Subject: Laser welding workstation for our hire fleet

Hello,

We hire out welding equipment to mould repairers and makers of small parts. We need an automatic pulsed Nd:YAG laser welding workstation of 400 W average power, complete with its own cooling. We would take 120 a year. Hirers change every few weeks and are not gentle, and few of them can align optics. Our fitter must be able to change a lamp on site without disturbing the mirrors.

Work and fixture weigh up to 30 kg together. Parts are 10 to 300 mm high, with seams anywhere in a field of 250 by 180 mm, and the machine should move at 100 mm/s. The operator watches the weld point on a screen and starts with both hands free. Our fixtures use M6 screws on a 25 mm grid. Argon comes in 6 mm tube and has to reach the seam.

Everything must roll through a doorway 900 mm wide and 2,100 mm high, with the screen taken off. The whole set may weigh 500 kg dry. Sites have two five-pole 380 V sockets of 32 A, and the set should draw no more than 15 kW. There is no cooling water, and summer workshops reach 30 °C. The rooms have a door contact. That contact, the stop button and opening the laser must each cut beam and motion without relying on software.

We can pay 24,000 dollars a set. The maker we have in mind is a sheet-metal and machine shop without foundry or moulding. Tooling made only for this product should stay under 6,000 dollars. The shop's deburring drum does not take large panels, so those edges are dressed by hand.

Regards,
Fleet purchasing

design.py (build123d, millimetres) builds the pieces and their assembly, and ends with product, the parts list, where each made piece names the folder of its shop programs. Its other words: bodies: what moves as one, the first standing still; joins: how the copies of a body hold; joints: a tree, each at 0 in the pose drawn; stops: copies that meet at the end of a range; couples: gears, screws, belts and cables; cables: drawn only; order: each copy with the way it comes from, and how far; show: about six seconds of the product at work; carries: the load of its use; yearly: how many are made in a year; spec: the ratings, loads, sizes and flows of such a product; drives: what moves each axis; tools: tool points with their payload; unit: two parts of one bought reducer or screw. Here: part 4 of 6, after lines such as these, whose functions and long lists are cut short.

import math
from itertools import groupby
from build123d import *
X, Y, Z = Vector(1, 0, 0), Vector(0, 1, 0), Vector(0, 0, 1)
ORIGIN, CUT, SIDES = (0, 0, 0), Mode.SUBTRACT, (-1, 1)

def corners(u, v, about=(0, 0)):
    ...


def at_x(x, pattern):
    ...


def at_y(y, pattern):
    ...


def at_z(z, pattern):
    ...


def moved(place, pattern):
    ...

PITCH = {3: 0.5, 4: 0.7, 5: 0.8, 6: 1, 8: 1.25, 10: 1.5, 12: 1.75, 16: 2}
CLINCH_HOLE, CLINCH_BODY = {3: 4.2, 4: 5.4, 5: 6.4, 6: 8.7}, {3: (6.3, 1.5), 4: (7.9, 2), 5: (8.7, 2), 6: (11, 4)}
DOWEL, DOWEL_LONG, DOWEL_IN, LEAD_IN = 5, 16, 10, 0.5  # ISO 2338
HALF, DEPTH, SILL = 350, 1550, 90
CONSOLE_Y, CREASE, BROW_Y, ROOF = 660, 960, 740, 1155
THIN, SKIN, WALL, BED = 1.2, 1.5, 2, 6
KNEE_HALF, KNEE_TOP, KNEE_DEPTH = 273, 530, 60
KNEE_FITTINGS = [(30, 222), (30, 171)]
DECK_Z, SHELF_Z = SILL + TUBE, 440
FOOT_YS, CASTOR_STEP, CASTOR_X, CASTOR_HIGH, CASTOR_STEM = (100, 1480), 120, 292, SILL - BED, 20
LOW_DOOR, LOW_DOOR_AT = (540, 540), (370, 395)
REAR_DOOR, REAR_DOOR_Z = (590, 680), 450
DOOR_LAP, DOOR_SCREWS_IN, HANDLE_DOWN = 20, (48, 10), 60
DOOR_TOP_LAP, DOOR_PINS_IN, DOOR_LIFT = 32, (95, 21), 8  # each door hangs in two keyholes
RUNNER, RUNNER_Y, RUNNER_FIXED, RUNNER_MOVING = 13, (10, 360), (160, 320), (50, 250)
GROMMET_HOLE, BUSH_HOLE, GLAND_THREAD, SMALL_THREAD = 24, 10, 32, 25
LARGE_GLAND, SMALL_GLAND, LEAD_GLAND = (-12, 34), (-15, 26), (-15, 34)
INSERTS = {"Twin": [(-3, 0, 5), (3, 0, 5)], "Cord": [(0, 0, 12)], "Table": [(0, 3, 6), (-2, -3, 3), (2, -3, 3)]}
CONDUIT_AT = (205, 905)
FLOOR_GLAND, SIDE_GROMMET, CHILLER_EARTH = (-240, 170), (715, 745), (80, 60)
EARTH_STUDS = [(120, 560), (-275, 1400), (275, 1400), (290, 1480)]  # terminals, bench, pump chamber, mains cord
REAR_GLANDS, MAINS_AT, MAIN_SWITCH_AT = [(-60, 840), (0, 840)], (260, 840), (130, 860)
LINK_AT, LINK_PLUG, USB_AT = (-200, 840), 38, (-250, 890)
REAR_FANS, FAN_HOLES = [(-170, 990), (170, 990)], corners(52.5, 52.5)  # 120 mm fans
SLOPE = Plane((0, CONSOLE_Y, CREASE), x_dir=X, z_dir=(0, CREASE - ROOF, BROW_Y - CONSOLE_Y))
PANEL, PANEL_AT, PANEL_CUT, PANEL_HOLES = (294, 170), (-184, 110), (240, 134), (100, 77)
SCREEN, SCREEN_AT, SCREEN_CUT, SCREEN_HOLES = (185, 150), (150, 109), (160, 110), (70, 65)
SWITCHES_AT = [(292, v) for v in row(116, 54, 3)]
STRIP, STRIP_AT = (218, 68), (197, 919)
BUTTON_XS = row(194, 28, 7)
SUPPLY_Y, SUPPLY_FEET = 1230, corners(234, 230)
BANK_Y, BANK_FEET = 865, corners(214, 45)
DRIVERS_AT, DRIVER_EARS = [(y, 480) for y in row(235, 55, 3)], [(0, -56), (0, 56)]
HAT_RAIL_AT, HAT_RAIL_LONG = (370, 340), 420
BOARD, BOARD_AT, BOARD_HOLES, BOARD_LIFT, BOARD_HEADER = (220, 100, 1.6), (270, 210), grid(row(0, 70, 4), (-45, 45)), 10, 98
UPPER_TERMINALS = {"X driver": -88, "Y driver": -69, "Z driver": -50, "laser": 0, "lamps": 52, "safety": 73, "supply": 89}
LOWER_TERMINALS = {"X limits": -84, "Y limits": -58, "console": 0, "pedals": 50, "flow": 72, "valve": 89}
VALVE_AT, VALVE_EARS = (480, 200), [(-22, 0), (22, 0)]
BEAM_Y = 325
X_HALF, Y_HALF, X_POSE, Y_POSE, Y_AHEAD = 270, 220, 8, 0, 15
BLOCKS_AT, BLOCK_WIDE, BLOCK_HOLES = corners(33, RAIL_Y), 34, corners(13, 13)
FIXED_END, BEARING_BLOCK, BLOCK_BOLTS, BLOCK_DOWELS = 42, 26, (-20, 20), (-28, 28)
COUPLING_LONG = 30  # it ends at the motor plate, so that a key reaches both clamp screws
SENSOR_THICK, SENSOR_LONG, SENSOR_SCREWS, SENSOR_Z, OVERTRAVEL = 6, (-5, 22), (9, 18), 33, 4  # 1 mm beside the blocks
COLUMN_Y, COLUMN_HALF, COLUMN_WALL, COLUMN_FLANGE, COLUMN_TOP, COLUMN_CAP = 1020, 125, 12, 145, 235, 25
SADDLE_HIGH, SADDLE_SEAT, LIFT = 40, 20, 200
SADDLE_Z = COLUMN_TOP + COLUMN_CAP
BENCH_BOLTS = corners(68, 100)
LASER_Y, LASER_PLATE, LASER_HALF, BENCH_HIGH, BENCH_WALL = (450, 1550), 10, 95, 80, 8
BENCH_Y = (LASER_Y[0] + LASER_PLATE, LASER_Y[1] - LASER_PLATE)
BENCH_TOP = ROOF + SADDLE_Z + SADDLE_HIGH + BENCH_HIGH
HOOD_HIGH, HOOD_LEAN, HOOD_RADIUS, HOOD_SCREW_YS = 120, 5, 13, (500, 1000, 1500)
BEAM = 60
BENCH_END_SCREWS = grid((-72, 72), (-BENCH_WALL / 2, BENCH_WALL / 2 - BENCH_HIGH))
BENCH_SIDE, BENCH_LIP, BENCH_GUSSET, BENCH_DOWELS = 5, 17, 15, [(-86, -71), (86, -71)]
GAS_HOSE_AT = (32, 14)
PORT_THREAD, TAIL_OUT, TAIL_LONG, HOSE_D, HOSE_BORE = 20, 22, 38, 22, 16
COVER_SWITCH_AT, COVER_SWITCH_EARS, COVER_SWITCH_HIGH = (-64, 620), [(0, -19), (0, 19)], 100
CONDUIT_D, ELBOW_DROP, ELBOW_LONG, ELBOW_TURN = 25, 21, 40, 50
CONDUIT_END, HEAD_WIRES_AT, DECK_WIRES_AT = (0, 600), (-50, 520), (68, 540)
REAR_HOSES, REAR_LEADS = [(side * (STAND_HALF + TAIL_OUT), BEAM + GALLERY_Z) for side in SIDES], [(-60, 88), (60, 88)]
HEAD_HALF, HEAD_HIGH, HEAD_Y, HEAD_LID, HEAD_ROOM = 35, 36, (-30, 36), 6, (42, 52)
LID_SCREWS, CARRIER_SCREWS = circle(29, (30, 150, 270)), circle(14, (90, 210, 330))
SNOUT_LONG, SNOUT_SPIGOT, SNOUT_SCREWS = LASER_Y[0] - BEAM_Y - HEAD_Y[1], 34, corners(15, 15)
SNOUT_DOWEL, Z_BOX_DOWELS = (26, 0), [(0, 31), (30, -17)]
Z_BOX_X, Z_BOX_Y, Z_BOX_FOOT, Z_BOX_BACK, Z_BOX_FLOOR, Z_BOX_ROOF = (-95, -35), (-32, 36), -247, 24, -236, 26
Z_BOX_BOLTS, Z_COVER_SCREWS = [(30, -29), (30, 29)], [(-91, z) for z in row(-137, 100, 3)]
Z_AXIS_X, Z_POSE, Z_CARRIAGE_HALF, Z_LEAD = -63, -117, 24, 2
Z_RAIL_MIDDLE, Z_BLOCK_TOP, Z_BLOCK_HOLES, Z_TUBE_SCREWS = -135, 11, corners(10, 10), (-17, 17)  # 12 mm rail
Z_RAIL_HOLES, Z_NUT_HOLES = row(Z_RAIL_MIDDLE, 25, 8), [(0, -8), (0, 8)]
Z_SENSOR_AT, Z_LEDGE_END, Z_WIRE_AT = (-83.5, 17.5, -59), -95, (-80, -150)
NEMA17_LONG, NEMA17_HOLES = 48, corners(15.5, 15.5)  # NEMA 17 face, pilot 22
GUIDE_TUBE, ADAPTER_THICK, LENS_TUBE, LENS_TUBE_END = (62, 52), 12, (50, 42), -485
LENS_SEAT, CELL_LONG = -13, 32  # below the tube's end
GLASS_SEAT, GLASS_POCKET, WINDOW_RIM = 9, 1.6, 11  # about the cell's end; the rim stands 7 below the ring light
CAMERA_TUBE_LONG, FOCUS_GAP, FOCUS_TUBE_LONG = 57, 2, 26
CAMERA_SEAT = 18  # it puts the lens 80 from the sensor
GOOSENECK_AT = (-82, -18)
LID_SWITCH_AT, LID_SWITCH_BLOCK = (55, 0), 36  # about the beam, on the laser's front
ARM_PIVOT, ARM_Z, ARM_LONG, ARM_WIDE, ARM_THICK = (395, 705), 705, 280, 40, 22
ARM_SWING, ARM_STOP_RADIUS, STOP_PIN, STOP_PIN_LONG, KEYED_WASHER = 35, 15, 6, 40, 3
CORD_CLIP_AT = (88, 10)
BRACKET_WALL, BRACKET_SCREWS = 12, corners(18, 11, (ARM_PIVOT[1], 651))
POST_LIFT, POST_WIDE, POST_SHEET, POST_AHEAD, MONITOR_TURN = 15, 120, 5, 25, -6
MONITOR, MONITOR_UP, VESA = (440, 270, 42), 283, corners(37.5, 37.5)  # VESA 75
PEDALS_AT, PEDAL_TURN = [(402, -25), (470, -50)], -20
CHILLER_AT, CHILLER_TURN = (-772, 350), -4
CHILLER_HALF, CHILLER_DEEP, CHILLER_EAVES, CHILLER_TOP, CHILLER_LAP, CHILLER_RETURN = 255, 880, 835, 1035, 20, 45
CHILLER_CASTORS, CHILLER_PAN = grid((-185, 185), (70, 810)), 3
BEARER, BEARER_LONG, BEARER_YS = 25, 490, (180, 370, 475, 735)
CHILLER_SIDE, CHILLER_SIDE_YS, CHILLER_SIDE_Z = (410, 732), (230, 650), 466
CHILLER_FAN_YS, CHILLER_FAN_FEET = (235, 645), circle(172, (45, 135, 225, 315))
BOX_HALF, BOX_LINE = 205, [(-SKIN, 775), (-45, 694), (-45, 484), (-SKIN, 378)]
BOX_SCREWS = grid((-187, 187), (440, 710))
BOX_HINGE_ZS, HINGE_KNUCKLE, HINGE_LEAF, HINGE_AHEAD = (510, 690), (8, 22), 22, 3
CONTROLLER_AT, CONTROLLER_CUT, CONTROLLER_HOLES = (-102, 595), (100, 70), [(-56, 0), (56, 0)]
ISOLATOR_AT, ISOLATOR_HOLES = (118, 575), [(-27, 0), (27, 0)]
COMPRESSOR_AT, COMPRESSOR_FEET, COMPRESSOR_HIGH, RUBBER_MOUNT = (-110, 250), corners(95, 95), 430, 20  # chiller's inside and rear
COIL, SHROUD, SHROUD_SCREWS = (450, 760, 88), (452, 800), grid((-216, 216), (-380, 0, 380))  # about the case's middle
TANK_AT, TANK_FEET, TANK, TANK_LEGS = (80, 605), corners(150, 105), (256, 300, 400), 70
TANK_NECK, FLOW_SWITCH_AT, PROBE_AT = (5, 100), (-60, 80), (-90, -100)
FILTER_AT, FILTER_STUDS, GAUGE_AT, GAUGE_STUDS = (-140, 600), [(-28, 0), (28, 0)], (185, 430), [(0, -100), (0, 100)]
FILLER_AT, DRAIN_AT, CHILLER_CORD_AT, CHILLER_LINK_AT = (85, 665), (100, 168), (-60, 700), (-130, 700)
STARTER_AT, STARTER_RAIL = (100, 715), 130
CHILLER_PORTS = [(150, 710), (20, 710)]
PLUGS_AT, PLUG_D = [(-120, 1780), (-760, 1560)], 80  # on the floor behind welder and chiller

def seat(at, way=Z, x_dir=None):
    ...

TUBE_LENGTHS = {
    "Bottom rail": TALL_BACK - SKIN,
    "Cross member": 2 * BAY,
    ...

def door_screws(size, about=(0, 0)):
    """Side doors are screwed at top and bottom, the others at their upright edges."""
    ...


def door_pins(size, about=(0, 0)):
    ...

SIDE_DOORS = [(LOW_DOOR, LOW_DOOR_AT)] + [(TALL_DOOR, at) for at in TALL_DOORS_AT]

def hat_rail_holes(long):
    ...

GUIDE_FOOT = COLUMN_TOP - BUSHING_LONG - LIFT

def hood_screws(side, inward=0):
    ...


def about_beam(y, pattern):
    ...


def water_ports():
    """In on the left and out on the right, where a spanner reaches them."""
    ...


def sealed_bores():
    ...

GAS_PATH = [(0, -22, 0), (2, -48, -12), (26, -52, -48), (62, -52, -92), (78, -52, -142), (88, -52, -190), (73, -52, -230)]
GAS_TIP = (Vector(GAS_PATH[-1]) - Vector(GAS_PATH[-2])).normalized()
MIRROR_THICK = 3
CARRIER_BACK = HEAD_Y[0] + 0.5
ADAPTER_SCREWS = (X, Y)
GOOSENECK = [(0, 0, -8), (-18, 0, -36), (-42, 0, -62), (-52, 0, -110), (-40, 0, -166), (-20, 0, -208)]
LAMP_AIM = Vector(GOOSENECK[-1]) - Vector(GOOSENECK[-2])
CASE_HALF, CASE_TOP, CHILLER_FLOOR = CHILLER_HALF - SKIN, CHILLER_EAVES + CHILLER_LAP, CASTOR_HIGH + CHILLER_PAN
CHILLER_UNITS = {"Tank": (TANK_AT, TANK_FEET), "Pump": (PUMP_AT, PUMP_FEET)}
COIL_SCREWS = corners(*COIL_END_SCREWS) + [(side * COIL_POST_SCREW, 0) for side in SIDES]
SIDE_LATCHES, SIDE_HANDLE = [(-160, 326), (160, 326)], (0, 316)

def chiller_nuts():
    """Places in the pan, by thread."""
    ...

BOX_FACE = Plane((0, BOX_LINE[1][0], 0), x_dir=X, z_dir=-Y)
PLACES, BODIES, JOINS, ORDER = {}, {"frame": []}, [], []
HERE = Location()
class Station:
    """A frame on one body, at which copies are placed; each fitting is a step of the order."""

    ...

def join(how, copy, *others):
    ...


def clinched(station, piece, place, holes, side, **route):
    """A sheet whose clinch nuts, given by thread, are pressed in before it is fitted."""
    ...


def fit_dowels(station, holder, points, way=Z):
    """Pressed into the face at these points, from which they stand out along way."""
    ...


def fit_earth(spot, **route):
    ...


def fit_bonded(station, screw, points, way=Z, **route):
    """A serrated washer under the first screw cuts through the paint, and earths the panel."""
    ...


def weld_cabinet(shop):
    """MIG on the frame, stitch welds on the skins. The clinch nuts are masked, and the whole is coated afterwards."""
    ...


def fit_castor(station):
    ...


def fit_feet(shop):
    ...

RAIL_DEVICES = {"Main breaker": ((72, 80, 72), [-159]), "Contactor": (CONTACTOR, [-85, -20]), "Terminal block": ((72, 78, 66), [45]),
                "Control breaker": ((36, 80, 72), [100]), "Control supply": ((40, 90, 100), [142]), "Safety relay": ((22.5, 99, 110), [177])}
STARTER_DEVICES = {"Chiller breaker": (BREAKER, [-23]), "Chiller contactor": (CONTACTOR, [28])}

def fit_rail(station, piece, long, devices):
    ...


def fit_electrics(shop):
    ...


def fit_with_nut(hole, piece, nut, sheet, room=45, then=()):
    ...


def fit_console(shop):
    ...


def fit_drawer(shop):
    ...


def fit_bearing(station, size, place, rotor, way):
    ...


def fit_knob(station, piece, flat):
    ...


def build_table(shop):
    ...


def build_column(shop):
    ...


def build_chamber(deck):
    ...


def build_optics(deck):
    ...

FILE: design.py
def build_head(head):
    mirror_block = head.fit("Mirror block", way=-Y)
    head.screws("Cap screw M4x25", at_y(HEAD_Y[0] + HEAD_ROOM[1], SNOUT_SCREWS), -Y, 80)
    lid, facing = head.aside("turning mirror"), (Y - Z).normalized()
    carrier = lid.fit("Mirror carrier")
    join("glue", lid.fit("Turning mirror", seat(facing * -MIRROR_THICK, facing, X), way=facing), carrier)
    lid.fit("O-ring 16x2", seat((0, CARRIER_BACK - 0.8, 0), Y), way=-Y)
    lid.fit("Mirror lid", Pos(Y=HEAD_Y[0]), way=-Y)
    lid.screws("Bright screw M4x12", at_y(HEAD_Y[0] - HEAD_LID, CARRIER_SCREWS), -Y)
    tongue = lid.at(seat(at_y(HEAD_Y[0], [LID_SWITCH_AT])[0], -Y, X))
    tongue.fit("Switch tongue", way=-Z)
    tongue.screws("Bright screw M4x12", at_z(HEAD_LID, COVER_SWITCH_EARS))
    head.bring("turning mirror", way=-Y)
    head.screws("Bright screw M4x12", at_y(HEAD_Y[0] - HEAD_LID, LID_SCREWS), -Y)
    head.fit("Tube adapter", Pos(Z=-HEAD_HIGH), way=-Z)
    head.screws("Cap screw M4x16", at_z(4.5 - HEAD_HIGH - ADAPTER_THICK, SNOUT_SCREWS), -Z, 25)

    fit_dowels(head, mirror_block, at_x(-HEAD_HALF, Z_BOX_DOWELS), -X)
    housing = head.fit("Z housing", way=-X)
    head.screws("Cap screw M5x70", at_x(Z_BOX_X[0], Z_BOX_BOLTS), -X)
    head.fit("Z rail", Pos(Z_AXIS_X, Z_BOX_BACK), way=-Y)
    head.screws("Cap screw M3x10", [(Z_AXIS_X, Z_BOX_BACK - 3.5, z) for z in Z_RAIL_HOLES], -Y, 70)
    slide = head.at(Pos(Z_AXIS_X, 0, Z_POSE), "lens tube")
    slide.fit("Z block", Pos(Y=Z_BOX_BACK), path=[(0, 0, 107), (0, -80, 0)])
    sensor = head.at(seat(Z_SENSOR_AT, X, -Z))
    sensor.fit("Limit sensor", way=-Y)
    sensor.screws("Button screw M3x16", [(u, 0, Z_BOX_X[0] - Z_SENSOR_AT[0]) for u in SENSOR_SCREWS], -Z)
    join("press", head.fit("Wire bush", seat(at_y(Z_BOX_Y[1], [Z_WIRE_AT])[0], Y), way=Y, travel=20), housing)
    slide.fit("Z carriage", way=-Y)
    slide.screws("Cap screw M3x20", at_y(5 - Z_BLOCK_TOP, Z_BLOCK_HOLES), -Y, 50)
    head.fit("Guide tube", Pos(Z=-HEAD_HIGH), way=-Z, travel=230)
    for out in ADAPTER_SCREWS:
        head.screws("Button screw M3x10", [out * (GUIDE_TUBE[0] / 2) - Z * (HEAD_HIGH + ADAPTER_THICK / 2)], out)
    tube = head.at(Pos(Z=LENS_TUBE_END), "lens tube")
    tube.fit("Lens tube", way=-Z, travel=170)
    slide.screws("Cap screw M4x16", at_x(26, [(0, z) for z in Z_TUBE_SCREWS]), -X, 85)
    motor = Pos(Z_AXIS_X, 0, HEAD_HIGH)
    _, screw, _ = head.step([head.copy("Z stator", motor), head.copy("Z lead screw", motor, "Z screw"), slide.copy("Z nut", Pos(Z=Z_CARRIAGE_HALF))], Z, 300)
    head.at(motor).screws("Cap screw M3x55", at_z(NEMA17_LONG, NEMA17_HOLES))
    slide.screws("Cap screw M3x8", at_z(Z_CARRIAGE_HALF + 3.5, Z_NUT_HOLES), then=[X * 10, -Y * 80])
    for ring, holder in zip(fit_bearing(head, 688, Pos(Z_AXIS_X, 0, Z_BOX_FOOT), "Z screw", -Z), (housing, screw)):
        join("glue", ring, holder)
    fit_knob(head.at(motor * Pos(Z=NEMA17_LONG + 4), "Z screw"), "Focus knob", 2)
    head.fit("Z cover", Pos(Y=Z_BOX_Y[0]), way=-Y)
    head.screws("Bright screw M3x8", at_y(Z_BOX_Y[0] - WALL, Z_COVER_SCREWS), -Y)

    cell = tube.aside("lens cell")
    join("glue", cell.fit("Lens cell"), cell.fit("Focus lens", Pos(Z=LENS_SEAT - 5), way=-Z), cell.fit("Lens spacer", Pos(Z=LENS_SEAT - 8), way=-Z))
    window = cell.aside("window").at(Pos(Z=-CELL_LONG))
    window.fit("Window ring")
    window.fit("Cover glass", Pos(Z=GLASS_SEAT))
    cell.bring("window", way=-Z)
    cell.fit("Ring light", Pos(Z=-4), way=-Z)
    cell.screws("Set screw M4x8", [(0, 29, -14)], Y)
    tube.bring("lens cell", way=-Z, travel=50)
    head.at(Pos(*GOOSENECK_AT, Z_BOX_FOOT)).unit(("Gooseneck", HERE), ("Spot lamp", seat(GOOSENECK[-1], LAMP_AIM)), way=-Z, travel=30)

    top = head.at(Pos(Z=HEAD_HIGH))
    join("glue", top.fit("Camera tube"), top.fit("Camera filter", Pos(Z=CAMERA_SEAT)), top.fit("Camera lens", Pos(Z=CAMERA_SEAT + 2)))
    focus = top.aside("camera").at(Pos(Z=CAMERA_TUBE_LONG + FOCUS_GAP))
    focus.fit("Focus tube")
    focus.fit("Camera", Pos(Z=FOCUS_TUBE_LONG))
    head.bring("camera")
    head.screws("Set screw M4x5", [(18.98, 0, HEAD_HIGH + CAMERA_TUBE_LONG - 10)], X)


def build_laser(shop):
    deck = shop.at(Pos(Z=BENCH_TOP), "laser")
    bench = deck.fit("Bench")
    deck.screws("Cap screw M6x20", at_z(BENCH_WALL - BENCH_HIGH, moved(Pos(0, COLUMN_Y), BENCH_BOLTS)), travel=100)
    deck.fit("Conduit elbow", Pos(*CONDUIT_END, -BENCH_HIGH) * Rot(Z=ELBOW_TURN), way=-Z)
    deck.fit("Bench grommet", Pos(*DECK_WIRES_AT), travel=30)
    deck.fit("Bench grommet", seat((*HEAD_WIRES_AT, -BENCH_HIGH), -Z), way=-Z, travel=30)
    build_chamber(deck)
    build_optics(deck)
    fit_dowels(deck, bench, at_y(BENCH_Y[0], BENCH_DOWELS), -Y)
    front = deck.aside("laser front")
    snout = front.fit("Snout", seat((0, BEAM_Y + HEAD_Y[1], BEAM), Y, X))
    for y, way in ((BEAM_Y + HEAD_Y[1], -Y), (LASER_Y[0], Y)):
        fit_dowels(front, snout, about_beam(y, [SNOUT_DOWEL]), way)
    plate = front.fit("Laser front", Pos(Y=BENCH_Y[0]), way=Y)
    front.screws("Cap screw M4x20", about_beam(BENCH_Y[0], SNOUT_SCREWS), Y)
    join("press", front.fit("Wire bush", seat(about_beam(BENCH_Y[0], [LID_SWITCH_AT])[0], Y), way=Y, travel=20), plate)
    lid_switch = front.at(seat(about_beam(LASER_Y[0], [LID_SWITCH_AT])[0], -Y, X))
    lid_switch.fit("Switch block")
    lid_switch.fit("Cover switch", Pos(Z=LID_SWITCH_BLOCK))
    lid_switch.screws("Cap screw M4x45", at_z(LID_SWITCH_BLOCK + 3, COVER_SWITCH_EARS))
    deck.bring("laser front", way=-Y)
    fit_bonded(deck, "Bright screw M4x20", at_y(LASER_Y[0], BENCH_END_SCREWS), -Y)
    rear = deck.aside("laser rear").at(Pos(Y=LASER_Y[1]))
    rear.fit("Laser rear")
    for piece, nut, holes in (("Water coupling", "Ring nut M25", REAR_HOSES), ("Lead gland", "Ring nut M32", REAR_LEADS)):
        for hole in at_y(0, holes):
            fit_with_nut(rear.at(seat(hole, Y, X)), piece, nut, LASER_PLATE)
    deck.bring("laser rear", way=Y)
    fit_bonded(deck, "Bright screw M4x20", at_y(LASER_Y[1], BENCH_END_SCREWS), Y)
    deck.at(Pos(GAS_HOSE_AT[0], LASER_Y[0], GAS_HOSE_AT[1])).unit(("Gas hose", HERE), ("Gas nozzle", seat(GAS_PATH[-1], GAS_TIP)), way=-Y)
    build_head(deck.at(Pos(0, BEAM_Y, BEAM)))
    cover = deck.aside("laser cover")
    cover.fit("Laser cover")
    tongue = cover.at(Pos(*COVER_SWITCH_AT, HOOD_HIGH - SKIN))
    tongue.fit("Switch tongue", way=-Z)
    tongue.screws("Button screw M4x8", at_z(SKIN, COVER_SWITCH_EARS))
    deck.bring("laser cover")
    for side in SIDES:
        points, way = hood_screws(side)
        fit_bonded(deck, "Button screw M4x6", points, -way)


def fit_doors(shop):
    doors = [("Low door" if size == LOW_DOOR else "Tall door", size, seat((s * HALF, *at), s * X, s * Y)) for s in SIDES for size, at in SIDE_DOORS]
    for piece, size, place in doors + [("Rear door", REAR_DOOR, seat((0, DEPTH, REAR_DOOR_Z), Y, -X))]:
        opening, name = shop.at(place), f"{piece} {len(PLACES.get(piece, [])) + 1} with pins"
        press = opening.aside(name)
        door = press.fit(piece)
        join("press", door, *press.several("Door pin", [Pos(*p) for p in door_pins(size)], way=-Z, travel=20))
        opening.bring(name, path=[Y * DOOR_LIFT, Z * 150])
        fit_bonded(opening, "Button screw M4x6", at_z(THIN, door_screws(size)))
        join("snap", opening.fit("Door handle", Pos(0, size[1] / 2 - HANDLE_DOWN, THIN)), door)

def fit_monitor(shop):
    pivot = shop.at(Pos(*ARM_PIVOT, ARM_Z))
    bracket = pivot.fit("Arm bracket", way=X)
    shop.screws("Cap screw M5x20", at_x(HALF + BRACKET_WALL, BRACKET_SCREWS), X)
    clamped = 2 + ARM_THICK + KEYED_WASHER
    join("press", pivot.fit("Stop pin", Pos(ARM_STOP_RADIUS, 0, clamped - STOP_PIN_LONG)), bracket)
    pivot.fit("Friction washer")
    arm = pivot.at(Pos(Z=1), "monitor arm")
    join("glue", arm.fit("Monitor arm"), arm.fit("Cord clip", Pos(*CORD_CLIP_AT, ARM_THICK)))
    pivot.fit("Friction washer", Pos(Z=1 + ARM_THICK))
    pivot.fit("Keyed washer", Pos(Z=2 + ARM_THICK))
    pivot.fit("Clamp lever", Pos(Z=clamped))
    arm.fit("Post spacer", Pos(ARM_LONG, 0, ARM_THICK))
    post = arm.at(Pos(ARM_LONG, 0, ARM_THICK + POST_LIFT) * Rot(Z=MONITOR_TURN))
    post.fit("Monitor post")
    post.screws("Cap screw M10x35", [(0, 0, POST_SHEET)])
    screen = post.at(Pos(-14, -POST_AHEAD, MONITOR_UP))
    screen.fit("Monitor", way=-Y)
    screen.screws("Button screw M4x12", at_y(POST_SHEET, VESA), Y)
    for at in PEDALS_AT:
        shop.at(Pos(*at) * Rot(Z=PEDAL_TURN)).unit(("Pedal base", HERE), ("Pedal treadle", HERE))
    shop.several("Mains plug", [seat((*at, PLUG_D / 2), -X) for at in PLUGS_AT])


def build_chiller(case):
    screw, middle = "Tapping screw 4.2x9.5", Pos(Y=CHILLER_DEEP / 2)
    base = clinched(case, "Chiller base", middle * Pos(Z=CASTOR_HIGH), {m: at_z(CASTOR_HIGH, holes) for m, holes in chiller_nuts().items()}, -Z)
    join("weld", base, *case.several("Chiller bearer", [Pos(0, y, CASTOR_HIGH - BEARER / 2) for y in BEARER_YS], way=-Z))
    join("weld", case.fit("Chiller front", way=-Y), base)
    join("weld", case.fit("Chiller rear", Pos(Y=CHILLER_DEEP) * Rot(Z=180), way=Y), base)
    for s in SIDES:
        join("weld", case.fit("Chiller post", middle * Rot(Z=90 - 90 * s) * Pos(X=CASE_HALF - SKIN)), base)
    fit_earth(case.at(Pos(*CHILLER_EARTH, CHILLER_FLOOR) * Rot(Z=180)), travel=850)
    starter = seat(at_y(SKIN, [STARTER_AT])[0], Y, -X)
    fit_rail(case.aside("starter").at(starter), "Starter rail", STARTER_RAIL, STARTER_DEVICES)
    case.bring("starter", path=[Y * 40, Z * 250])
    case.at(starter).screws(screw, at_z(1, hat_rail_holes(STARTER_RAIL)))
    box = case.aside("control box")
    shell = box.fit("Control box")
    join("weld", shell, box.fit("Right cheek", way=X))
    cheek = box.fit("Left cheek", way=-X)
    for z in BOX_HINGE_ZS:  # with the right cheek unscrewed, the box swings open on the left one
        hinge = box.at(Pos(-BOX_HALF - HINGE_AHEAD, BOX_LINE[1][0] - HINGE_AHEAD, z))
        for half, sheet in zip(hinge.unit(("Hinge half", HERE), ("Hinge leaf", seat(ORIGIN, -Z, Y)), way=-(X + Y).normalized()), (cheek, shell)):
            join("weld", half, sheet)
    for at, holes, parts in ((CONTROLLER_AT, CONTROLLER_HOLES, [("Chiller controller", HERE), ("Controller window", Pos(-8, 10, 7))]),
                             (ISOLATOR_AT, ISOLATOR_HOLES, [("Isolator body", HERE), ("Isolator knob", Pos(Z=8))])):
        face = box.at(BOX_FACE).at(Pos(*at))
        face.unit(*parts)
        face.screws("Cap screw M3x6", at_z(-SKIN, holes), -Z)
    case.bring("control box", way=-Y)
    fit_bonded(case, screw, at_y(SKIN, BOX_SCREWS), Y, travel=100, then=[Z * 500])
    for at in CHILLER_CASTORS:
        fit_castor(case.at(Pos(*at) * Rot(Z=-75)))
        case.fit("Nut M12", Pos(*at, CHILLER_FLOOR))
    rear = lambda x, z: case.at(seat((x, CHILLER_DEEP, z), Y, -X))
    for piece, nut, at in [("Water coupling", 25, at) for at in CHILLER_PORTS] + [("Cord gland", 25, CHILLER_CORD_AT), ("Link socket", 16, CHILLER_LINK_AT), ("Filler", 32, FILLER_AT), ("Drain cock", 16, DRAIN_AT)]:
        fit_with_nut(rear(*at), piece, f"Ring nut M{nut}", SKIN, 80, [Z * 750])
    for piece, nut, at, studs in (("Filter", 25, FILTER_AT, FILTER_STUDS), ("Level gauge", 16, GAUGE_AT, GAUGE_STUDS)):
        rear(*at).fit(piece, travel=60)
        for u, v in studs:
            rear(*at).fit(f"Ring nut M{nut}", Pos(u, v, -SKIN - 5), way=-Z, travel=80, then=[Z * 750])
    compressor = case.at(Pos(*COMPRESSOR_AT, CHILLER_FLOOR))
    compressor.several("Rubber mount", [Pos(*p) for p in COMPRESSOR_FEET], travel=850)
    compressor.fit("Compressor", Pos(Z=RUBBER_MOUNT), travel=850)
    compressor.screws("Cap screw M6x10", at_z(RUBBER_MOUNT + 3, COMPRESSOR_FEET))
    on_tank = [(piece, Pos(*at, TANK_LEGS + TANK[2])) for piece, at in (("Flow switch", FLOW_SWITCH_AT), ("Water probe", PROBE_AT))]
    for piece, (at, feet) in CHILLER_UNITS.items():
        spot = case.at(Pos(*at, CHILLER_FLOOR))
        spot.unit((piece, HERE), *on_tank * (piece == "Tank"), travel=850)
        spot.screws("Cap screw M5x8", at_z(2, feet))
    top = case.at(middle * Pos(Z=CASE_TOP))
    top.fit("Condenser")
    top.screws(screw, at_z(SKIN, COIL_SCREWS))
    top = case.at(middle * Pos(Z=CHILLER_TOP))
    top.fit("Chiller hood", Rot(Y=180), travel=250)
    fit_bonded(top, "Button screw M4x8", at_z(0, SHROUD_SCREWS))
    for y in CHILLER_FAN_YS:
        fan = case.at(Pos(0, y, CHILLER_TOP))
        fan.unit(("Fan guard", HERE), ("Fan impeller", HERE))
        fan.screws(screw, at_z(2, CHILLER_FAN_FEET))
    for s in SIDES:
        for y in CHILLER_SIDE_YS:
            side = case.at(seat((s * CASE_HALF, y, CHILLER_SIDE_Z), s * X, s * Y))
            panel = side.fit("Chiller side", travel=40)
            fit_bonded(side, screw, at_z(THIN, door_screws(CHILLER_SIDE)))
            join("snap", panel, side.fit("Drawer handle", Pos(*SIDE_HANDLE, THIN), travel=30), *side.several("Panel latch", [Pos(*p, THIN) for p in SIDE_LATCHES], travel=30))


SHOP = Station()
CHILLER = SHOP.at(Pos(*CHILLER_AT) * Rot(Z=CHILLER_TURN))
for stage in (weld_cabinet, fit_feet, fit_electrics, fit_console, fit_drawer, build_table, build_column, build_laser, fit_doors, fit_monitor):
    stage(SHOP)
build_chiller(CHILLER.aside("chiller"))
SHOP.bring("chiller", way=-X, travel=300)


# ---------------------------------------------------------------- pieces

BLUE, WHITE, CREAM, BLACK, GREY = "#2a4aa8 paint", "#e4e4e2 paint", "#dcd8d2 paint", "#1d1f21 paint", "#a19d96 paint"
ANODISED = "#26282a anodised"
SHEET, STEEL, PLATE, PROFILE, ALUMINIUM_SHEET = "steel DC01", "mild steel S235", "aluminium 6061-T6", "aluminium 6063-T6", "aluminium 5052-H32"
# The cut edges of all sheet blanks are brushed 0.2 to 0.5 before they are bent and coated; this handwork is a note and no step
MADE = [
    (STEEL, BLUE, [*TUBE_LENGTHS, "Foot plate", "Table bed", "Column bed", "Bracket pad", "Control stay"]),
    (STEEL, WHITE, ["Monitor post", "Chiller bearer"]),
    (SHEET, BLUE, ["Floor", "Shelf", "Side skin", "Front skin", "Console skin", "Rear skin", "Knee recess"]),
    (SHEET, WHITE, ["Low door", "Tall door", "Rear door", "Drawer tray", "Drawer front", "Panel bezel", "Button plate",
                    "Chiller base", "Chiller front", "Chiller rear", "Chiller post", "Chiller side"]),
    (SHEET, BLACK, ["Chiller hood", "Control box", "Right cheek", "Left cheek"]),
    ("galvanised steel DX51D", "zinc steel", ["Control plate"]),
    (STEEL, "zinc steel", ["Bearing retainer", "Stop washer", "Keyed washer"]),
    ("steel C45", "blackened steel", ["Crank shaft"]),
    (PROFILE, "aluminium", ["X base", "Y base"]),
    (PROFILE, GREY, ["Bench"]),
    (ALUMINIUM_SHEET, "aluminium", ["X cover", "Y cover"]),
    (ALUMINIUM_SHEET, CREAM, ["Laser cover"]),
    (ALUMINIUM_SHEET, ANODISED, ["Z cover"]),
    (PLATE, "aluminium", ["Table base", "Motor plate", "Far plate", "Bearing block", "Carriage", "Table knob", "Focus knob", "Fixture plate",
                          "Z carriage", "Post spacer"]),
    (PLATE, WHITE, ["Column base", "Column wall", "Crank wall", "Column cap", "Arm bracket", "Monitor arm"]),
    (PLATE, ANODISED, ["Saddle", "Laser front", "Laser rear", "Switch block", "Optic stand", "Mirror plate", "Pointer sleeve", "Shutter arm", "Beam dump", "Snout", "Mirror block",
                                         "Mirror lid", "Mirror carrier", "Camera tube", "Focus tube", "Z housing", "Tube adapter", "Guide tube", "Lens tube", "Lens cell", "Lens spacer", "Window ring"]),
    ("stainless steel 304", "stainless steel", ["Chamber body", "Chamber cap", "Gland plate"]),
    ("PTFE", "white plastic", ["Cavity end"]),
    ("brass C360", "brass", ["Lamp clamp"]),
    ("FR4", "green plastic", ["Interface board"]),
]
PIECES = {name: {"folder": name.lower().replace(" ", "_"), "material": material, "finish": finish} for material, finish, names in MADE for name in names}


def threads(points, way, d, length, male=False, pitch=None):
    return [{"male": male, "d": d, "pitch": pitch or PITCH[d], "from": list(Vector(p)), "to": list(Vector(p) + way * length)} for p in points]


def stud(d, start, end, pitch=None):
    return threads([(0, 0, start)], Z, d, end - start, True, pitch)


def bore(d, start, end, pitch=None):
    return threads([(0, 0, start)], Z, d, end - start, False, pitch)


def bought(name, what, finish, material, grams=None, cut=None, **more):
    PIECES[name] = {"bought": what, "finish": finish, "material": material, **({"grams": grams} if grams else {}), **({"threads": cut} if cut else {}), **more}


STANDARDS = {"Cap screw": "ISO4762", "Bright screw": "ISO4762", "Earth screw": "ISO4762", "Button screw": "ISO7380", "Set screw": "ISO4026", "Tapping screw": "TAPPING", "Nut": "ISO4032", "O-ring": "ORING"}
for name in PLACES:
    kind, _, size = name.rpartition(" ")
    if kind in STANDARDS:
        PIECES[name] = {"bought": f"{STANDARDS[kind]} {size}", **({"finish": "stainless steel"} if kind == "Bright screw" else {})}
for ring in ("outer", "inner"):
    PIECES[f"Bearing 6000 {ring}"], PIECES[f"Bearing 688 {ring}"] = {"bought": "BEARING 6000"}, {"bought": "BEARING 688"}
    bought(f"Bearing 7001 {ring}", "angular contact ball bearing 7001, 12 x 28 x 8", "steel", "steel", {"outer": 14, "inner": 7}[ring])
PIECES.update({"Pivot ball": {"bought": "BALL 6"}, "Dowel": {"bought": f"ISO2338 {DOWEL}x{DOWEL_LONG}"}, "Wave washer": {"bought": "DIN137 M4"}, **{f"Clinch nut M{m}": {"bought": f"CLINCH M{m}"} for m in CLINCH_HOLE}})
for _, d in sealed_bores():
    PIECES[f"O-ring {d}x2"]["material"] = "rubber FKM"

DARK, PLASTIC, RUBBER = "#26282a plastic", "ABS", "rubber EPDM"
bought("Levelling foot", "levelling foot 100 with M16 stem", DARK, "PA6", 220)
bought("Foot stem", "levelling foot 100 with M16 stem", "zinc steel", "steel", 130, stud(16, 48, 110))
bought("Castor fork", "swivel castor 64 with wheel lock and M12 stem, 100 kg", "blackened steel", "steel", 260, stud(12, CASTOR_HIGH, CASTOR_HIGH + CASTOR_STEM))
bought("Castor wheel", "swivel castor 64 with wheel lock and M12 stem, 100 kg", DARK, "PA6", 80)
bought("Drawer handle", "snap-in flush handle 90 x 18, grey", "#a9abb0 plastic", "PA6", 9)
bought("Door handle", "snap-in flush handle 90 x 18, black", DARK, "PA6", 9)
bought("Panel latch", "snap-in finger pull 16 x 40", DARK, "PA6", 6)
bought("Door pin", "self-clinching keyhole pin, neck 4, for 1.2 mm sheet", "zinc steel", "steel")
bought("Rivet nut", "flat-head blind rivet nut M4, grip 2", "zinc steel", "steel", cut=bore(4, -10, -4), set=True)
bought("Grommet", "rubber grommet 24 x 19 for 1.5 mm sheet", "black rubber", RUBBER)
bought("Blind grommet", "blind rubber grommet 24 for 1.5 mm sheet", "black rubber", RUBBER)
bought("Bench grommet", "rubber grommet 24 x 19 for an 8 mm wall", "black rubber", RUBBER)
bought("Wire bush", "push-in rubber grommet 10 x 7", "black rubber", RUBBER)
for name, insert in INSERTS.items():
    bought(f"{name} gland", f"cable gland M25 with strain relief, insert for {' + '.join(str(d) for *_, d in insert)} mm", DARK, "PA6", 18, stud(SMALL_THREAD, SMALL_GLAND[0], 0, 1.5))
bought("Conduit gland", "conduit gland M32 for 25 mm", DARK, "PA6", 25, stud(GLAND_THREAD, LARGE_GLAND[0], 0, 1.5))
bought("Lead gland", "earthing brass conduit gland M32, for 25 mm flexible steel conduit", "chrome", "brass", 70, stud(GLAND_THREAD, LEAD_GLAND[0], 0, 1.5))
bought("Cable gland", "cable gland M32 with strain relief, for 18 mm", DARK, "PA6", 25, stud(GLAND_THREAD, LARGE_GLAND[0], 0, 1.5))
for d, pitch in ((16, 1), (22, 1), (25, 1.5), (32, 1.5)):
    bought(f"Ring nut M{d}", f"knurled ring nut M{d} x {pitch}", DARK, "PA6", cut=bore(d, 0, 5, pitch))
bought("Runner channel", "ball-bearing drawer slide 27 x 350 with hold-in detent", "zinc steel", "steel", 150)
bought("Runner bar", "ball-bearing drawer slide 27 x 350 with hold-in detent", "zinc steel", "steel", 130, threads([(-RUNNER, y, 0) for y in RUNNER_MOVING], X, 4, 9))
bought("Keyboard", "wireless keyboard", DARK, PLASTIC, 500)
bought("Supply panel", "operator panel of the lamp supplies, 24 V", "#4a4d52 plastic", PLASTIC, 900, threads(at_z(0, corners(*PANEL_HOLES)), Z, 3, 5.4))
bought("Panel readout", "self-adhesive display window 36 x 13", "#c4cccc plastic", PLASTIC, 2)
bought("Panel keypad", "self-adhesive membrane keypad, 4 x 3", "#e2e2e2 plastic", PLASTIC, 8)
bought("Camera screen", "8 inch video monitor 24 V 8 W", "#17181a plastic", PLASTIC, 600, threads(at_z(0, corners(*SCREEN_HOLES)), Z, 3, 6))
bought("Stop button", "emergency stop button 22 mm, two NC contacts", "#d8322e plastic", PLASTIC, 60, stud(22, -14, 0, 1))
bought("Start button", "lit push button 22 mm 24 V, green", "#3c9c70 plastic", PLASTIC, 40, stud(22, -14, 0, 1))
bought("Key switch", "key switch 22 mm 24 V, red, two contacts; the key comes out only at off", "#7a1c28 plastic", PLASTIC, 40, stud(22, -14, 0, 1))
bought("Green button", "push button 16 mm 24 V, green", "#4c9c72 plastic", PLASTIC, 12, stud(16, -14, 0, 1))
bought("Red button", "oblong push button 16 mm 24 V, red", "#8c2230 plastic", PLASTIC, 12, stud(16, -14, 0, 1))
bought("Dimmer", "panel dimmer 24 V with knob", "#2c3c60 plastic", PLASTIC, 25, stud(16, -14, 0, 1))
bought("Gas inlet", "bulkhead push-in fitting M16 for 6 mm tube", "chrome", "brass", 30, stud(16, -12, 0, 1))
bought("Socket", "circular panel socket GX16 for the room interlock", "chrome", "zinc", 12, stud(16, -14, 0, 1))
bought("Link socket", "circular panel socket GX16 with its plug, 24 V, for the cooling interlock", "chrome", "zinc", 25, stud(16, -14, 0, 1))
bought("USB socket", "USB panel socket 22 mm", DARK, PLASTIC, 15, stud(22, -14, 0, 1))
bought("Cabinet fan", "fan 120 x 25, 24 V 5 W", DARK, PLASTIC, 160, threads(at_z(0, FAN_HOLES), -Z, 4, 10))
bought("Lamp supply", "pulsed xenon lamp supply 380 V 6 kW with simmer, trigger, discharge relay and interlock input", "#c8c8c4 paint", "steel", 19000)
bought("Capacitor bank", "capacitor bank 4 x 6800 uF 500 V with bleeders and covered busbars", "#20304c plastic", "aluminium", 5500)
bought("Computer", "industrial computer 230 V 200 W with four-axis motion card; it starts when the mains come on", "#3a3c40 paint", "steel", 7000)
bought("Stepper driver", "stepper driver 48 V 4.2 A", "#202224 paint", "aluminium", 280)
bought("Drive supply", "power supply 48 V 350 W", "aluminium", "aluminium", 800)
bought("Hat rail", "top hat rail 35 x 7.5 x 420", "zinc steel", "steel")
MAIN_SWITCH = "lockable rotary main switch 4-pole 40 A, with earth terminal"
bought("Main switch body", MAIN_SWITCH, "#e8c020 plastic", PLASTIC, 240, threads(at_z(0, ISOLATOR_HOLES), Z, 3, 6))
bought("Main switch knob", MAIN_SWITCH, "#c02a24 plastic", PLASTIC, 25)
bought("Main breaker", "circuit breaker 3-pole and neutral, 32 A, with rail clip", "#e0e0dc plastic", "PA6", 440)
bought("Control breaker", "circuit breaker 2-pole 6 A with rail clip", "#e0e0dc plastic", "PA6", 220)
bought("Contactor", "contactor 3-pole 32 A, coil 24 V, with rail clip", "#9a9c9e plastic", "PA6", 380)
bought("Safety relay", "two-channel safety relay 24 V with monitored reset, three safety contacts and rail clip", "#e8c020 plastic", "PA6", 190)
bought("Control supply", "power supply 24 V 120 W with rail clip", "#8890a0 plastic", "PA6", 600)
bought("Terminal block", "fuse terminal block, 6 x 16 A and 1 x 4 A, with earth terminal and rail clip", "#8a8c88 plastic", "PA6", 250)
bought("Board spacer", "hexagon spacer M3 x 10, male and female", "brass", "brass", cut=stud(3, -6, 0) + bore(3, BOARD_LIFT - 7, BOARD_LIFT))
bought("Gas valve", "solenoid valve 24 V 5 W for argon", "brass", "brass", 220)
bought("Mains plug", "mains plug IEC 60309, 5-pole 400 V 32 A", "#c02820 plastic", "PA6", 260)
bought("Earth lock washer", "serrated lock washer DIN 6798 A, M5", "zinc steel", "spring steel")
bought("Bonding washer", "serrated lock washer DIN 6798 A, M4", "zinc steel", "spring steel")
bought("Earth lug", "crimp ring lug M5, 6 mm2, for the earth wire", "zinc steel", "copper")
bought("Pedal base", "foot switch 24 V", "#8c8c8a paint", "steel", 150)
bought("Pedal treadle", "foot switch 24 V", "#343434 plastic", PLASTIC, 60)

for axis, half in (("X", X_HALF), ("Y", Y_HALF)):
    bought(f"{axis} rail", f"profile rail HGR15 x {2 * half - 90}", "steel", "steel", round(1.45 * (2 * half - 90)))
    what = f"ball screw SFU1605 x {2 * half + 10} with nut"
    bought(f"{axis} ball screw", what, "steel", "steel", cut=stud(12, half - FIXED_END, half - COUPLING_LONG, 1))
    bought(f"{axis} ball nut", what, "steel", "steel", 190)
bought("Rail block", "ball guide block HGH15CA with wipers", "steel", "steel", 180, threads(at_z(28, BLOCK_HOLES), -Z, 4, 5.5))
bought("Lock nut", "bearing lock nut M12 x 1", "blackened steel", "steel", cut=bore(12, 0, 9, 1))
bought("Coupling", "clamp coupling 25 x 30, bores 8 and 10", "aluminium", "aluminium", 35)
bought("Table stator", "stepper motor NEMA 23, 48 V 3 A 1.2 N m, double shaft", "#151617 paint", "steel", 520)
bought("Table rotor", "stepper motor NEMA 23, 48 V 3 A 1.2 N m, double shaft", "steel", "steel", 200)
bought("Buffer", "rubber buffer 12 x 16 with M4 stud", "black rubber", "rubber NR", 4, stud(4, -5, 0))
bought("Limit sensor", "flat inductive limit sensor 24 V NPN, 27 x 10 x 6, 3 mm range", "#d88a20 plastic", "zinc", 8, threads([(x, 0, 0) for x in SENSOR_SCREWS], Z, 3, SENSOR_THICK))

bought("Guide shaft", "hardened and ground shaft 30 h6 x 368, ends tapped M10", "chrome", "steel", cut=bore(10, GUIDE_FOOT, GUIDE_FOOT + 22) + bore(10, SADDLE_Z + SADDLE_SEAT - 22, SADDLE_Z + SADDLE_SEAT))
bought("Ball bushing", "flanged linear ball bushing LMK30LUU, matched to its shaft for a light preload", "steel", "steel", 620)
JACK = "self-locking worm gearbox 4:1 with lead screw Tr20 x 4 (screw jack 5 kN)"
bought("Jack housing", JACK, "#50545a paint", "aluminium", 1300)
bought("Jack worm", JACK, "steel", "steel", 200)
bought("Jack screw", JACK, "steel", "steel", cut=bore(10, SADDLE_Z + SADDLE_SEAT - 22, SADDLE_Z + SADDLE_SEAT))
bought("Crank bush", "flanged sintered bronze bush 12 x 16 x 12", "bronze", "sintered bronze")
HANDWHEEL = "bakelite handwheel 80 with folding handle, bore 12"
bought("Handwheel", HANDWHEEL, DARK, "bakelite", 110, threads([(6, 0, 8)], X, 5, 8.5))
bought("Folding handle", HANDWHEEL, DARK, "bakelite", 20)

bought("Conduit elbow", "conduit gland M25, 90 degrees, for 25 mm conduit", DARK, "PA6", 35, stud(CONDUIT_D, 0, BENCH_WALL, 1.5))
bought("Reflector", "glazed ceramic pump reflector for two lamps, open oval 49 x 17, 121 long", "#f2f0e8 plastic", "ceramic", 190)
bought("Lamp flow tube", "clear flow tube of UV-blocking quartz, 15 x 13 x 125", "clear", "glass")
bought("Rod flow tube", "clear flow tube of UV-blocking quartz, 13 x 11 x 125", "clear", "glass")
bought("Cap seal", "O-ring 65 x 2 FKM", "black rubber", "rubber FKM")
bought("Laser rod", "Nd:YAG rod 7 x 185, coated ends", "#c8a8d8 plastic", "glass", 32)
bought("Xenon lamp", "xenon flash lamp 9 x 266, 6 kW, water cooled", "clear", "glass", 30)
bought("Lamp boot", "silicone insulating sleeve 15.5 x 20 x 32", "#b04030 plastic", "silicone")
bought("Hose tail", "stainless swivel elbow M20 x 1.5 with captive O-ring and union nut, for 16 x 22 hose", "stainless steel", "stainless steel 316", cut=stud(PORT_THREAD, -10, 0, 1.5))
bought("Water coupling", "self-sealing bulkhead quick coupling M25, with tails and clamps for 16 x 22 hose", "stainless steel", "stainless steel 316", 240, stud(SMALL_THREAD, SMALL_GLAND[0], 0, 1.5))
bought("Soft screw M4x16", "set screw M4 x 16 with nylon tip", "stainless steel", "stainless steel 304", cut=stud(4, -15, 0))
bought("Rear mirror", "laser mirror 20 x 5, fully reflecting at 1064 nm", "clear", "glass")
bought("Output mirror", "output coupler 20 x 5, 60% at 1064 nm", "clear", "glass")
bought("Adjuster", "fine adjusting screw M6 x 0.5 with knurled head", "stainless steel", "stainless steel 304", cut=stud(6, 1.5, 26, 0.5))
bought("Lock ring", "knurled lock ring M6 x 0.5", "brass", "brass", cut=bore(6, 0, 4, 0.5))
bought("Red pointer", "red laser diode module 12 x 44, 24 V 5 mW", "brass", "brass", 20)
bought("Expander", "beam expander 3x for 1064 nm, adjustable", ANODISED, "aluminium", 170)
bought("Solenoid case", "rotary solenoid actuator 24 V 8 W, 45 degrees, spring return, with position sensor", "zinc steel", "steel", 150)
bought("Solenoid rotor", "rotary solenoid actuator 24 V 8 W, 45 degrees, spring return, with position sensor", "steel", "steel", 50)
bought("Shutter mirror", "laser mirror 24 x 18 x 2", "chrome", "glass")
bought("Cover switch", "tongue-operated safety switch 24 V, two contacts that are forced open when the tongue is drawn out", "#c02820 plastic", "PA6", 80)
bought("Switch tongue", "straight actuator tongue with two M4 threads", "zinc steel", "steel", cut=threads(at_z(0, COVER_SWITCH_EARS), -Z, 4, 7))
bought("Gas hose", "ball-jointed gas hose 1/4 with nozzle and 30 loose links", "#34348c plastic", "acetal", 35, threads([ORIGIN], Y, 10, LASER_PLATE, True))
bought("Gas nozzle", "ball-jointed gas hose 1/4 with nozzle and 30 loose links", "#f0885c plastic", "acetal", 3)

bought("Turning mirror", "dichroic mirror 46 x 30 x 3, 45 degrees, 1064 nm", "clear", "glass")
bought("Focus lens", "focusing lens 30, f 100, coated for 1064 nm", "clear", "glass")
bought("Cover glass", "fused silica window 30 x 2", "clear", "glass")
bought("Camera lens", "achromat 25, f 80", "clear", "glass")
bought("Camera filter", "blocking filter 25 x 2 for 1064 nm", "clear", "glass")
bought("Camera", "CCD camera 24 V 2 W, C-mount", "#d6d2bc paint", "aluminium", 110, bore(25.4, 0, 6, 0.794))
bought("Z rail", "miniature profile rail MGN12 x 200", "steel", "steel", 130)
bought("Z block", "ball guide block MGN12H, preloaded, with wipers", "steel", "steel", 54, threads(at_y(-13, Z_BLOCK_HOLES), Y, 3, 4))
Z_MOTOR = "stepper motor NEMA 17, 48 V 1.7 A 0.5 N m, with lead screw Tr8 x 2 and nut"
bought("Z stator", Z_MOTOR, "#2a2a2c paint", "steel", 290)
bought("Z lead screw", Z_MOTOR, "stainless steel", "stainless steel 304", 190)
bought("Z nut", Z_MOTOR, "bronze", "bronze", 12)
bought("Ring light", "LED ring light 24 V 3 W, bore 42", "#d8d6d0 paint", "aluminium", 70, threads([(0, 21.05, -10)], Y, 4, 8.9))
bought("Gooseneck", "gooseneck LED spot lamp 24 V 3 W, M8 stud", "#c8c8cc paint", "steel", 70, stud(8, 0, 9))
bought("Spot lamp", "gooseneck LED spot lamp 24 V 3 W, M8 stud", DARK, "aluminium", 20)

bought("Friction washer", "fibre friction washer 10.2 x 22 x 1", "#d8d4c8 plastic", "phenolic")
bought("Stop pin", "slotted spring pin ISO 8752, 6 x 40", "blackened steel", "spring steel")
bought("Clamp lever", "adjustable clamp lever M10 x 42", DARK, "zinc", 110, stud(10, -42, 0))
bought("Cord clip", "self-adhesive cable clamp for 6 mm", "#e4e4e2 plastic", "PA6")
bought("Monitor", "LCD monitor 18.5 inch 12 V 20 W, VESA 75", "#1c1e1f plastic", PLASTIC, 2400, threads(at_y(0, VESA), -Y, 4, 9))

bought("Chiller controller", "chiller controller 230 V with display, probe input and alarm contact", "#24385c plastic", PLASTIC, 300, threads(at_z(0, CONTROLLER_HOLES), Z, 3, 6))
bought("Controller window", "chiller controller 230 V with display, probe input and alarm contact", "#9aa8c8 plastic", PLASTIC, 2)
for half in ("Hinge half", "Hinge leaf"):
    bought(half, "weld-on flag hinge 8 x 44 with a riveted pin", BLACK, "steel")
bought("Isolator body", "rotary isolator switch 3-pole 25 A", "#f0a040 plastic", PLASTIC, 160, threads(at_z(0, ISOLATOR_HOLES), Z, 3, 6))
bought("Isolator knob", "rotary isolator switch 3-pole 25 A", "#c02a24 plastic", PLASTIC, 25)
bought("Starter rail", "top hat rail 35 x 7.5 x 130", "zinc steel", "steel")
bought("Chiller breaker", "circuit breaker 3-pole 16 A with rail clip", "#e0e0dc plastic", "PA6", 330)
bought("Chiller contactor", "contactor 3-pole 12 A, coil 230 V, with rail clip", "#9a9c9e plastic", "PA6", 330)
bought("Fan guard", "axial fan 300 with guard, 230 V 90 W", "#202020 paint", "steel", 2400)
bought("Fan impeller", "axial fan 300 with guard, 230 V 90 W", "#2c2c2e paint", "steel", 700)
# The water takes 12 kW of lamps less 0.4 of beam, and 0.55 of the pump: 12.2 kW, which warm 30 l/min by 6 K.
bought("Compressor", "hermetic scroll compressor 380 V 4 kW (5 hp), 13 kW of cooling, with thermal cut-out", "#181818 paint", "steel", 30000)
bought("Rubber mount", "rubber mount 30 x 20 with M6 stud and M6 thread", "black rubber", "rubber NR", 35, stud(6, -8, 0) + bore(6, RUBBER_MOUNT - 8, RUBBER_MOUNT))
bought("Condenser", "four-row finned condenser 450 x 760, 17 kW, with frame, fan shroud, drier, capillary and high-pressure switch", "aluminium", "aluminium", 13000,
       threads(at_z(CHILLER_TOP - SKIN - CASE_TOP, SHROUD_SCREWS), -Z, 4, 5))
WATER_TANK = "stainless water tank 30 l with evaporator coil, strainer, flow switch and temperature probe"
bought("Tank", WATER_TANK, "stainless steel", "stainless steel 304", 8500)
bought("Flow switch", WATER_TANK, DARK, "PA6", 80)
bought("Water probe", WATER_TANK, "stainless steel", "stainless steel 304", 30)
bought("Pump", "stainless water pump 230 V 550 W, 30 l/min at 3 bar", "#30507c paint", "stainless steel 304", 8000)
bought("Filter", "water filter and deioniser 10 inch, with an orifice for a side stream of 2 l/min", "#3868b8 plastic", "PP", 1200, threads(at_z(0, FILTER_STUDS), -Z, SMALL_THREAD, 12, True, 1.5))
bought("Level gauge", "sight tube 200 with two bulkhead elbows M16", "clear", "PC", 50, threads(at_z(0, GAUGE_STUDS), -Z, 16, 12, True, 1))
bought("Filler", "bulkhead filler elbow M32 with vented cap", DARK, "PP", 50, stud(GLAND_THREAD, -12, 0, 1.5))
bought("Drain cock", "stainless bulkhead drain cock M16", "stainless steel", "stainless steel 316", 110, stud(16, -12, 0, 1))

PIECES["Bench"]["threads"] = threads([(*CONDUIT_END, -BENCH_HIGH)], Z, CONDUIT_D, BENCH_WALL, pitch=1.5)
PIECES["Chamber body"]["threads"] = [thread for side, port in zip(SIDES, water_ports()) for thread in threads([port], -side * X, PORT_THREAD, 12, pitch=1.5)]
PIECES["Camera tube"]["threads"] = stud(26, -10, -2, 1)
PIECES["Mirror block"]["threads"] = bore(26, HEAD_ROOM[0] / 2, HEAD_HIGH, 1)
PIECES["Lens tube"]["threads"] = bore(43, 0, 13, 1)
PIECES["Lens cell"]["threads"] = stud(43, 2, 10, 1) + bore(36, -CELL_LONG, 7.5 - CELL_LONG, 1)
PIECES["Window ring"]["threads"] = stud(36, 1.7, 6, 1)


# ---------------------------------------------------------------- cables and hoses


def riding(route):
    """A route is points; a body's name says what carries the points after it."""
    body, points = "frame", []
    for item in route:
        if isinstance(item, str):
            body = item
        else:
            points.append((body, Vector(*item)))
    return points


def laid(*route, radius):
    """Straight runs between corners, which are rounded."""
    points = riding(route)
    ways = [(b - a).normalized() for (_, a), (_, b) in zip(points, points[1:])]
    stops = [(*points[0], ways[0])]
    for (body, corner), before, after in zip(points[1:], ways, ways[1:]):
        back = radius * math.tan(math.radians(before.get_angle(after)) / 2)
        stops += [(body, corner - before * back, before), (body, corner + after * back, after)]
    return stops + [(*points[-1], ways[-1])]


def hung(start, *route, end):
    """A loop that leaves and arrives in given directions."""
    points = riding(route)
    ways = [((b - a).normalized() + (c - b).normalized()).normalized() for (_, a), (_, b), (_, c) in zip(points, points[1:], points[2:])]
    return [(*point, way) for point, way in zip(points, [start, *ways, end])]


CABLES, PAST_GLAND = [], SMALL_GLAND[1] + 2
CORD, GREY_CORD, EARTH, WATER, GAS, COPPER = "black rubber", "#a8aaac plastic", "#88b030 plastic", "#d8e0e0 plastic", "#4878c8 plastic", "copper"


def cable(d, finish, *parts, frame=HERE):
    """Parts are corners and names of bodies, as for laid(), or a loop from hung()."""
    stops = []
    for is_loop, run in groupby(parts, lambda part: isinstance(part, list)):
        stops += [stop for loop in run for stop in loop] if is_loop else laid(*run, radius=3.2 * d)
    stops = [stop for stop, following in zip(stops, stops[1:]) if (stop[1] - following[1]).length > 0.5] + stops[-1:]
    place = Station(frame)
    CABLES.append({"d": d, "finish": finish, "through": [[body, place.point(*p), place.way(way)] for body, p, way in stops]})


def link(d, finish, start, end, out):
    """Between two terminals of the control plate, which face +x."""
    cable(d, finish, start, (out, *start[1:]), (out, *end[1:]), end)


def terminal(piece, across, side, copy=0):
    """Side 1 is the device's upper row, -1 its lower, and 0 the coil and signal terminals on its face."""
    (_, high, deep), places = RAIL_DEVICES[piece]
    return WALL + deep - 18 * abs(side), HAT_RAIL_AT[0] + places[copy] + across, HAT_RAIL_AT[1] + side * (high / 2 - 8)


def driver(axis, up):
    y, z = DRIVERS_AT["XYZ".index(axis)]
    return WALL + 86, y + 8, z + up


def to_board(name, out, across=0):
    """The last corners of a wire, from x = out to a terminal at the board's edge."""
    side = 1 if name in UPPER_TERMINALS else -1
    x, y = WALL + BOARD_LIFT + BOARD[2] + 3, BOARD_AT[0] + {**UPPER_TERMINALS, **LOWER_TERMINALS}[name] + across
    return [(out, y, BOARD_AT[1] + side * 68), (x, y, BOARD_AT[1] + side * 68), (x, y, BOARD_AT[1] + side * 47)]


def to_terminal(end, out, y):
    """The last corners of a wire that comes down at (out, y)."""
    return [(out, y, end[2]), (out, *end[1:]), end]


def behind(plane, at, depth, run):
    return [tuple(plane.from_local_coords((*at, -d))) for d in (depth, depth + run)]


def loom(x, y, z):
    return CONDUIT_AT[0] + x, CONDUIT_AT[1] + y, z


def deck(x, y, z):
    return x, y, BENCH_TOP + z


def at_head(x, y, z):
    return x, BEAM_Y + y, BENCH_TOP + BEAM + z


def wire_power():
    breaker, block, fuse, supply, relay = "Main breaker", "Terminal block", "Control breaker", "Control supply", "Safety relay"
    (x, z), (switch, high), inlet, back, lug = MAINS_AT, MAIN_SWITCH_AT, terminal(breaker, 0, 1), DEPTH - 55, DECK_Z + WALL + 3.4
    cable(18, CORD, (*PLUGS_AT[0], PLUG_D / 2), (x, PLUGS_AT[0][1], 20), (x, 1650, 20), (x, 1650, z), (x, 1425, z), (switch, 1425, high), (switch, back, high))
    cable(14, CORD, (switch, back + 15, high - 20), (switch, back + 15, 740), (x, 1200, 740), (x, 725, 740), *to_terminal(inlet, x, 725))
    x, y = EARTH_STUDS[3]
    cable(5, EARTH, (switch + 20, back + 15, high - 5), (215, back + 15, high - 5), (215, back + 15, 770), (x + 8, 1490, 740), (x + 8, y - 45, 200), (x, y - 45, lug), (x, y - 18, lug))
    link(10, CORD, terminal(breaker, 0, -1), terminal("Contactor", 0, -1), 104)
    link(10, CORD, terminal("Contactor", 0, 1), terminal("Contactor", 0, 1, 1), 104)
    link(10, CORD, terminal("Contactor", 0, -1, 1), terminal(block, 0, -1), 104)
    link(6, CORD, terminal(breaker, -27, -1), terminal(fuse, -9, -1), 116)
    link(4, CORD, terminal(fuse, 9, 1), terminal(supply, -4, 1), 99)
    link(6, CORD, terminal(block, -27, 1), (40, 362, 500), 75)
    (x, y), earth = EARTH_STUDS[0], terminal(block, 27, -1)
    cable(5, EARTH, earth, (x - 35, *earth[1:]), (x - 35, earth[1], 260), (x, y - 60, 200), (x, y - 60, lug), (x, y - 18, lug))
    start = terminal(fuse, -9, 1)
    cable(7, CORD, start, (190, *start[1:]), (190, 500, 420), (190, 640, 420), (-110, 640, 290), (-110, 580, 290))
    for floor, across in ((DECK_Z + WALL, 9), (SHELF_Z + WALL, 27)):
        start = terminal(block, across, 1)
        cable(9, CORD, start, (238, *start[1:]), (238, 660, floor + 110), (250, SUPPLY_Y + 271, floor + 110), (200, SUPPLY_Y + 271, floor + 110))
        for side in SIDES:
            x, y = 25 * side, BANK_Y + 16 * side
            cable(8, CORD, (x, y, floor + 173), (x, y, floor + 205), (x, SUPPLY_Y - 265, floor + 205))
    for k, axis in enumerate("XYZ"):
        link(5, CORD, (40, 362, 470 - 8 * k), driver(axis, -38), 132 - 12 * k)
        start = driver(axis, 24)
        cable(4, GREY_CORD, start, (280 + 7 * k, *start[1:]), *to_board(f"{axis} driver", 280 + 7 * k))
    start = terminal(supply, -9, -1)
    cable(4, CORD, start, (170, *start[1:]), *to_board("supply", 170))
    link(3, GREY_CORD, terminal(supply, 6, -1), terminal(relay, -8, -1), 106)
    start = terminal(relay, 0, 0)
    cable(3, GREY_CORD, (*start[:2], start[2] - 14), (185, start[1], start[2] - 14), *to_board("safety", 185))
    for step, floor in ((-5, DECK_Z), (5, SHELF_Z)):
        x = 205 + step
        cable(4, GREY_CORD, (x, SUPPLY_Y - 265, floor + 195), (x, 700, floor + 195), (x, 660, 292 + step), *to_board("lamps", x, -step))
    link(3, GREY_CORD, terminal(relay, 0, 0), terminal("Contactor", 12, 0, 1), 124)
    link(3, GREY_CORD, terminal("Contactor", -12, 0, 1), terminal("Contactor", 12, 0), 100)
    cable(7, GREY_CORD, (WALL + BOARD_LIFT + BOARD[2], BOARD_AT[0] + BOARD_HEADER, BOARD_AT[1]), (85, BOARD_AT[0] + BOARD_HEADER, BOARD_AT[1]), (85, 625, 240), (-140, 625, 240), (-140, 580, 240))
    cable(5, GREY_CORD, (-205, 580, 200), (-205, SUPPLY_Y - 265, 200))
    x, z = USB_AT
    cable(4, CORD, (x, DEPTH - 25, z), (x, 730, z), (x, 730, 430), (x, 580, 430))
    cable(4, CORD, (WALL + 60, *VALVE_AT), (76, *VALVE_AT), *to_board("valve", 76))
    (y, z), end = KNEE_FITTINGS[0], terminal(relay, 2, -1)
    cable(4, GREY_CORD, (-KNEE_HALF - 14, y, z), (-320, y, z), (-320, 75, z), (135, 75, z), (135, end[1], z), (135, *end[1:]), end)

def wire_console():
    cable(6, GREY_CORD, *behind(SLOPE, PANEL_AT, 33, 120), (PANEL_AT[0], 1050, 900), (PANEL_AT[0], 1050, SHELF_Z + WALL + 220))
    cable(5, GREY_CORD, (-220, 1000, 560), (-285, 1000, 560), (-285, 1000, 250), (-220, 1000, 250))
    cable(5, CORD, *behind(SLOPE, SCREEN_AT, 25, 60), loom(-7, 0, 1000), loom(-7, 0, ROOF - 12))
    start, run = behind(SLOPE, (SCREEN_AT[0] - 50, SCREEN_AT[1]), 25, 30)
    cable(3, CORD, start, run, (100, run[1], 900), (100, 700, 560), (100, 522, 560), (100, *terminal("Control supply", 10, 1)[1:]), terminal("Control supply", 10, 1))
    for k, (at, deep) in enumerate(zip(SWITCHES_AT, (40, 40, 45))):
        start, run = behind(SLOPE, at, deep, 30)
        x, end = 140 - 10 * k, terminal("Safety relay", -5 + 5 * k, 1)
        cable(3.8, CORD, start, run, (x, run[1], 900), (x, 700, 560), (x, end[1], 560), (x, *end[1:]), end)
    backs = [(x, CONSOLE_Y + 30 - WALL) for x in BUTTON_XS]
    for (x0, y), (x1, _) in zip(backs, backs[1:]):
        cable(3, GREY_CORD, (x0 + 3, y, STRIP_AT[1]), (x0 + 3, y + 14, STRIP_AT[1]), (x1 - 3, y + 14, STRIP_AT[1]), (x1 - 3, y, STRIP_AT[1]))
    x, y = backs[0]
    cable(5, GREY_CORD, (x - 3, y, STRIP_AT[1]), (x - 3, y + 30, STRIP_AT[1]), (80, y + 30, 860), (80, y + 30, 175), (70, 600, 165), (70, 330, 165), *to_board("console", 70))
    (left, z), (right, _) = REAR_FANS
    cable(3, CORD, (left + 60, DEPTH - 15, z), (right - 60, DEPTH - 15, z))
    cable(3, CORD, (right, DEPTH - 15, z - 60), (right, DEPTH - 15, 780), (right, 730, 800), *to_terminal(terminal("Control supply", 16, 1), right + 18, 730))
    y, z = SIDE_GROMMET
    clip = lambda x: (ARM_PIVOT[0] + CORD_CLIP_AT[0] + x, ARM_PIVOT[1] + CORD_CLIP_AT[1], ARM_Z + 1 + ARM_THICK + 6)
    cable(6, CORD, (-200, 580, 400), (-200, 650, 400), (-200, 650, 660), (-60, 680, 660), (-60, y - 12, z + 25), (250, y - 12, z + 10), (300, y, z), (HALF + 4, y, z),
          hung(X, (HALF + 4, y, z), (405, 745, 750), "monitor arm", clip(-6), end=X), "monitor arm", clip(-6), clip(6),
          hung(X, "monitor arm", clip(6), (516, 708, 765), (524, 700, 830), (538, 700, 895), (572, 715, 945), (590, 693, 960), end=-Y))
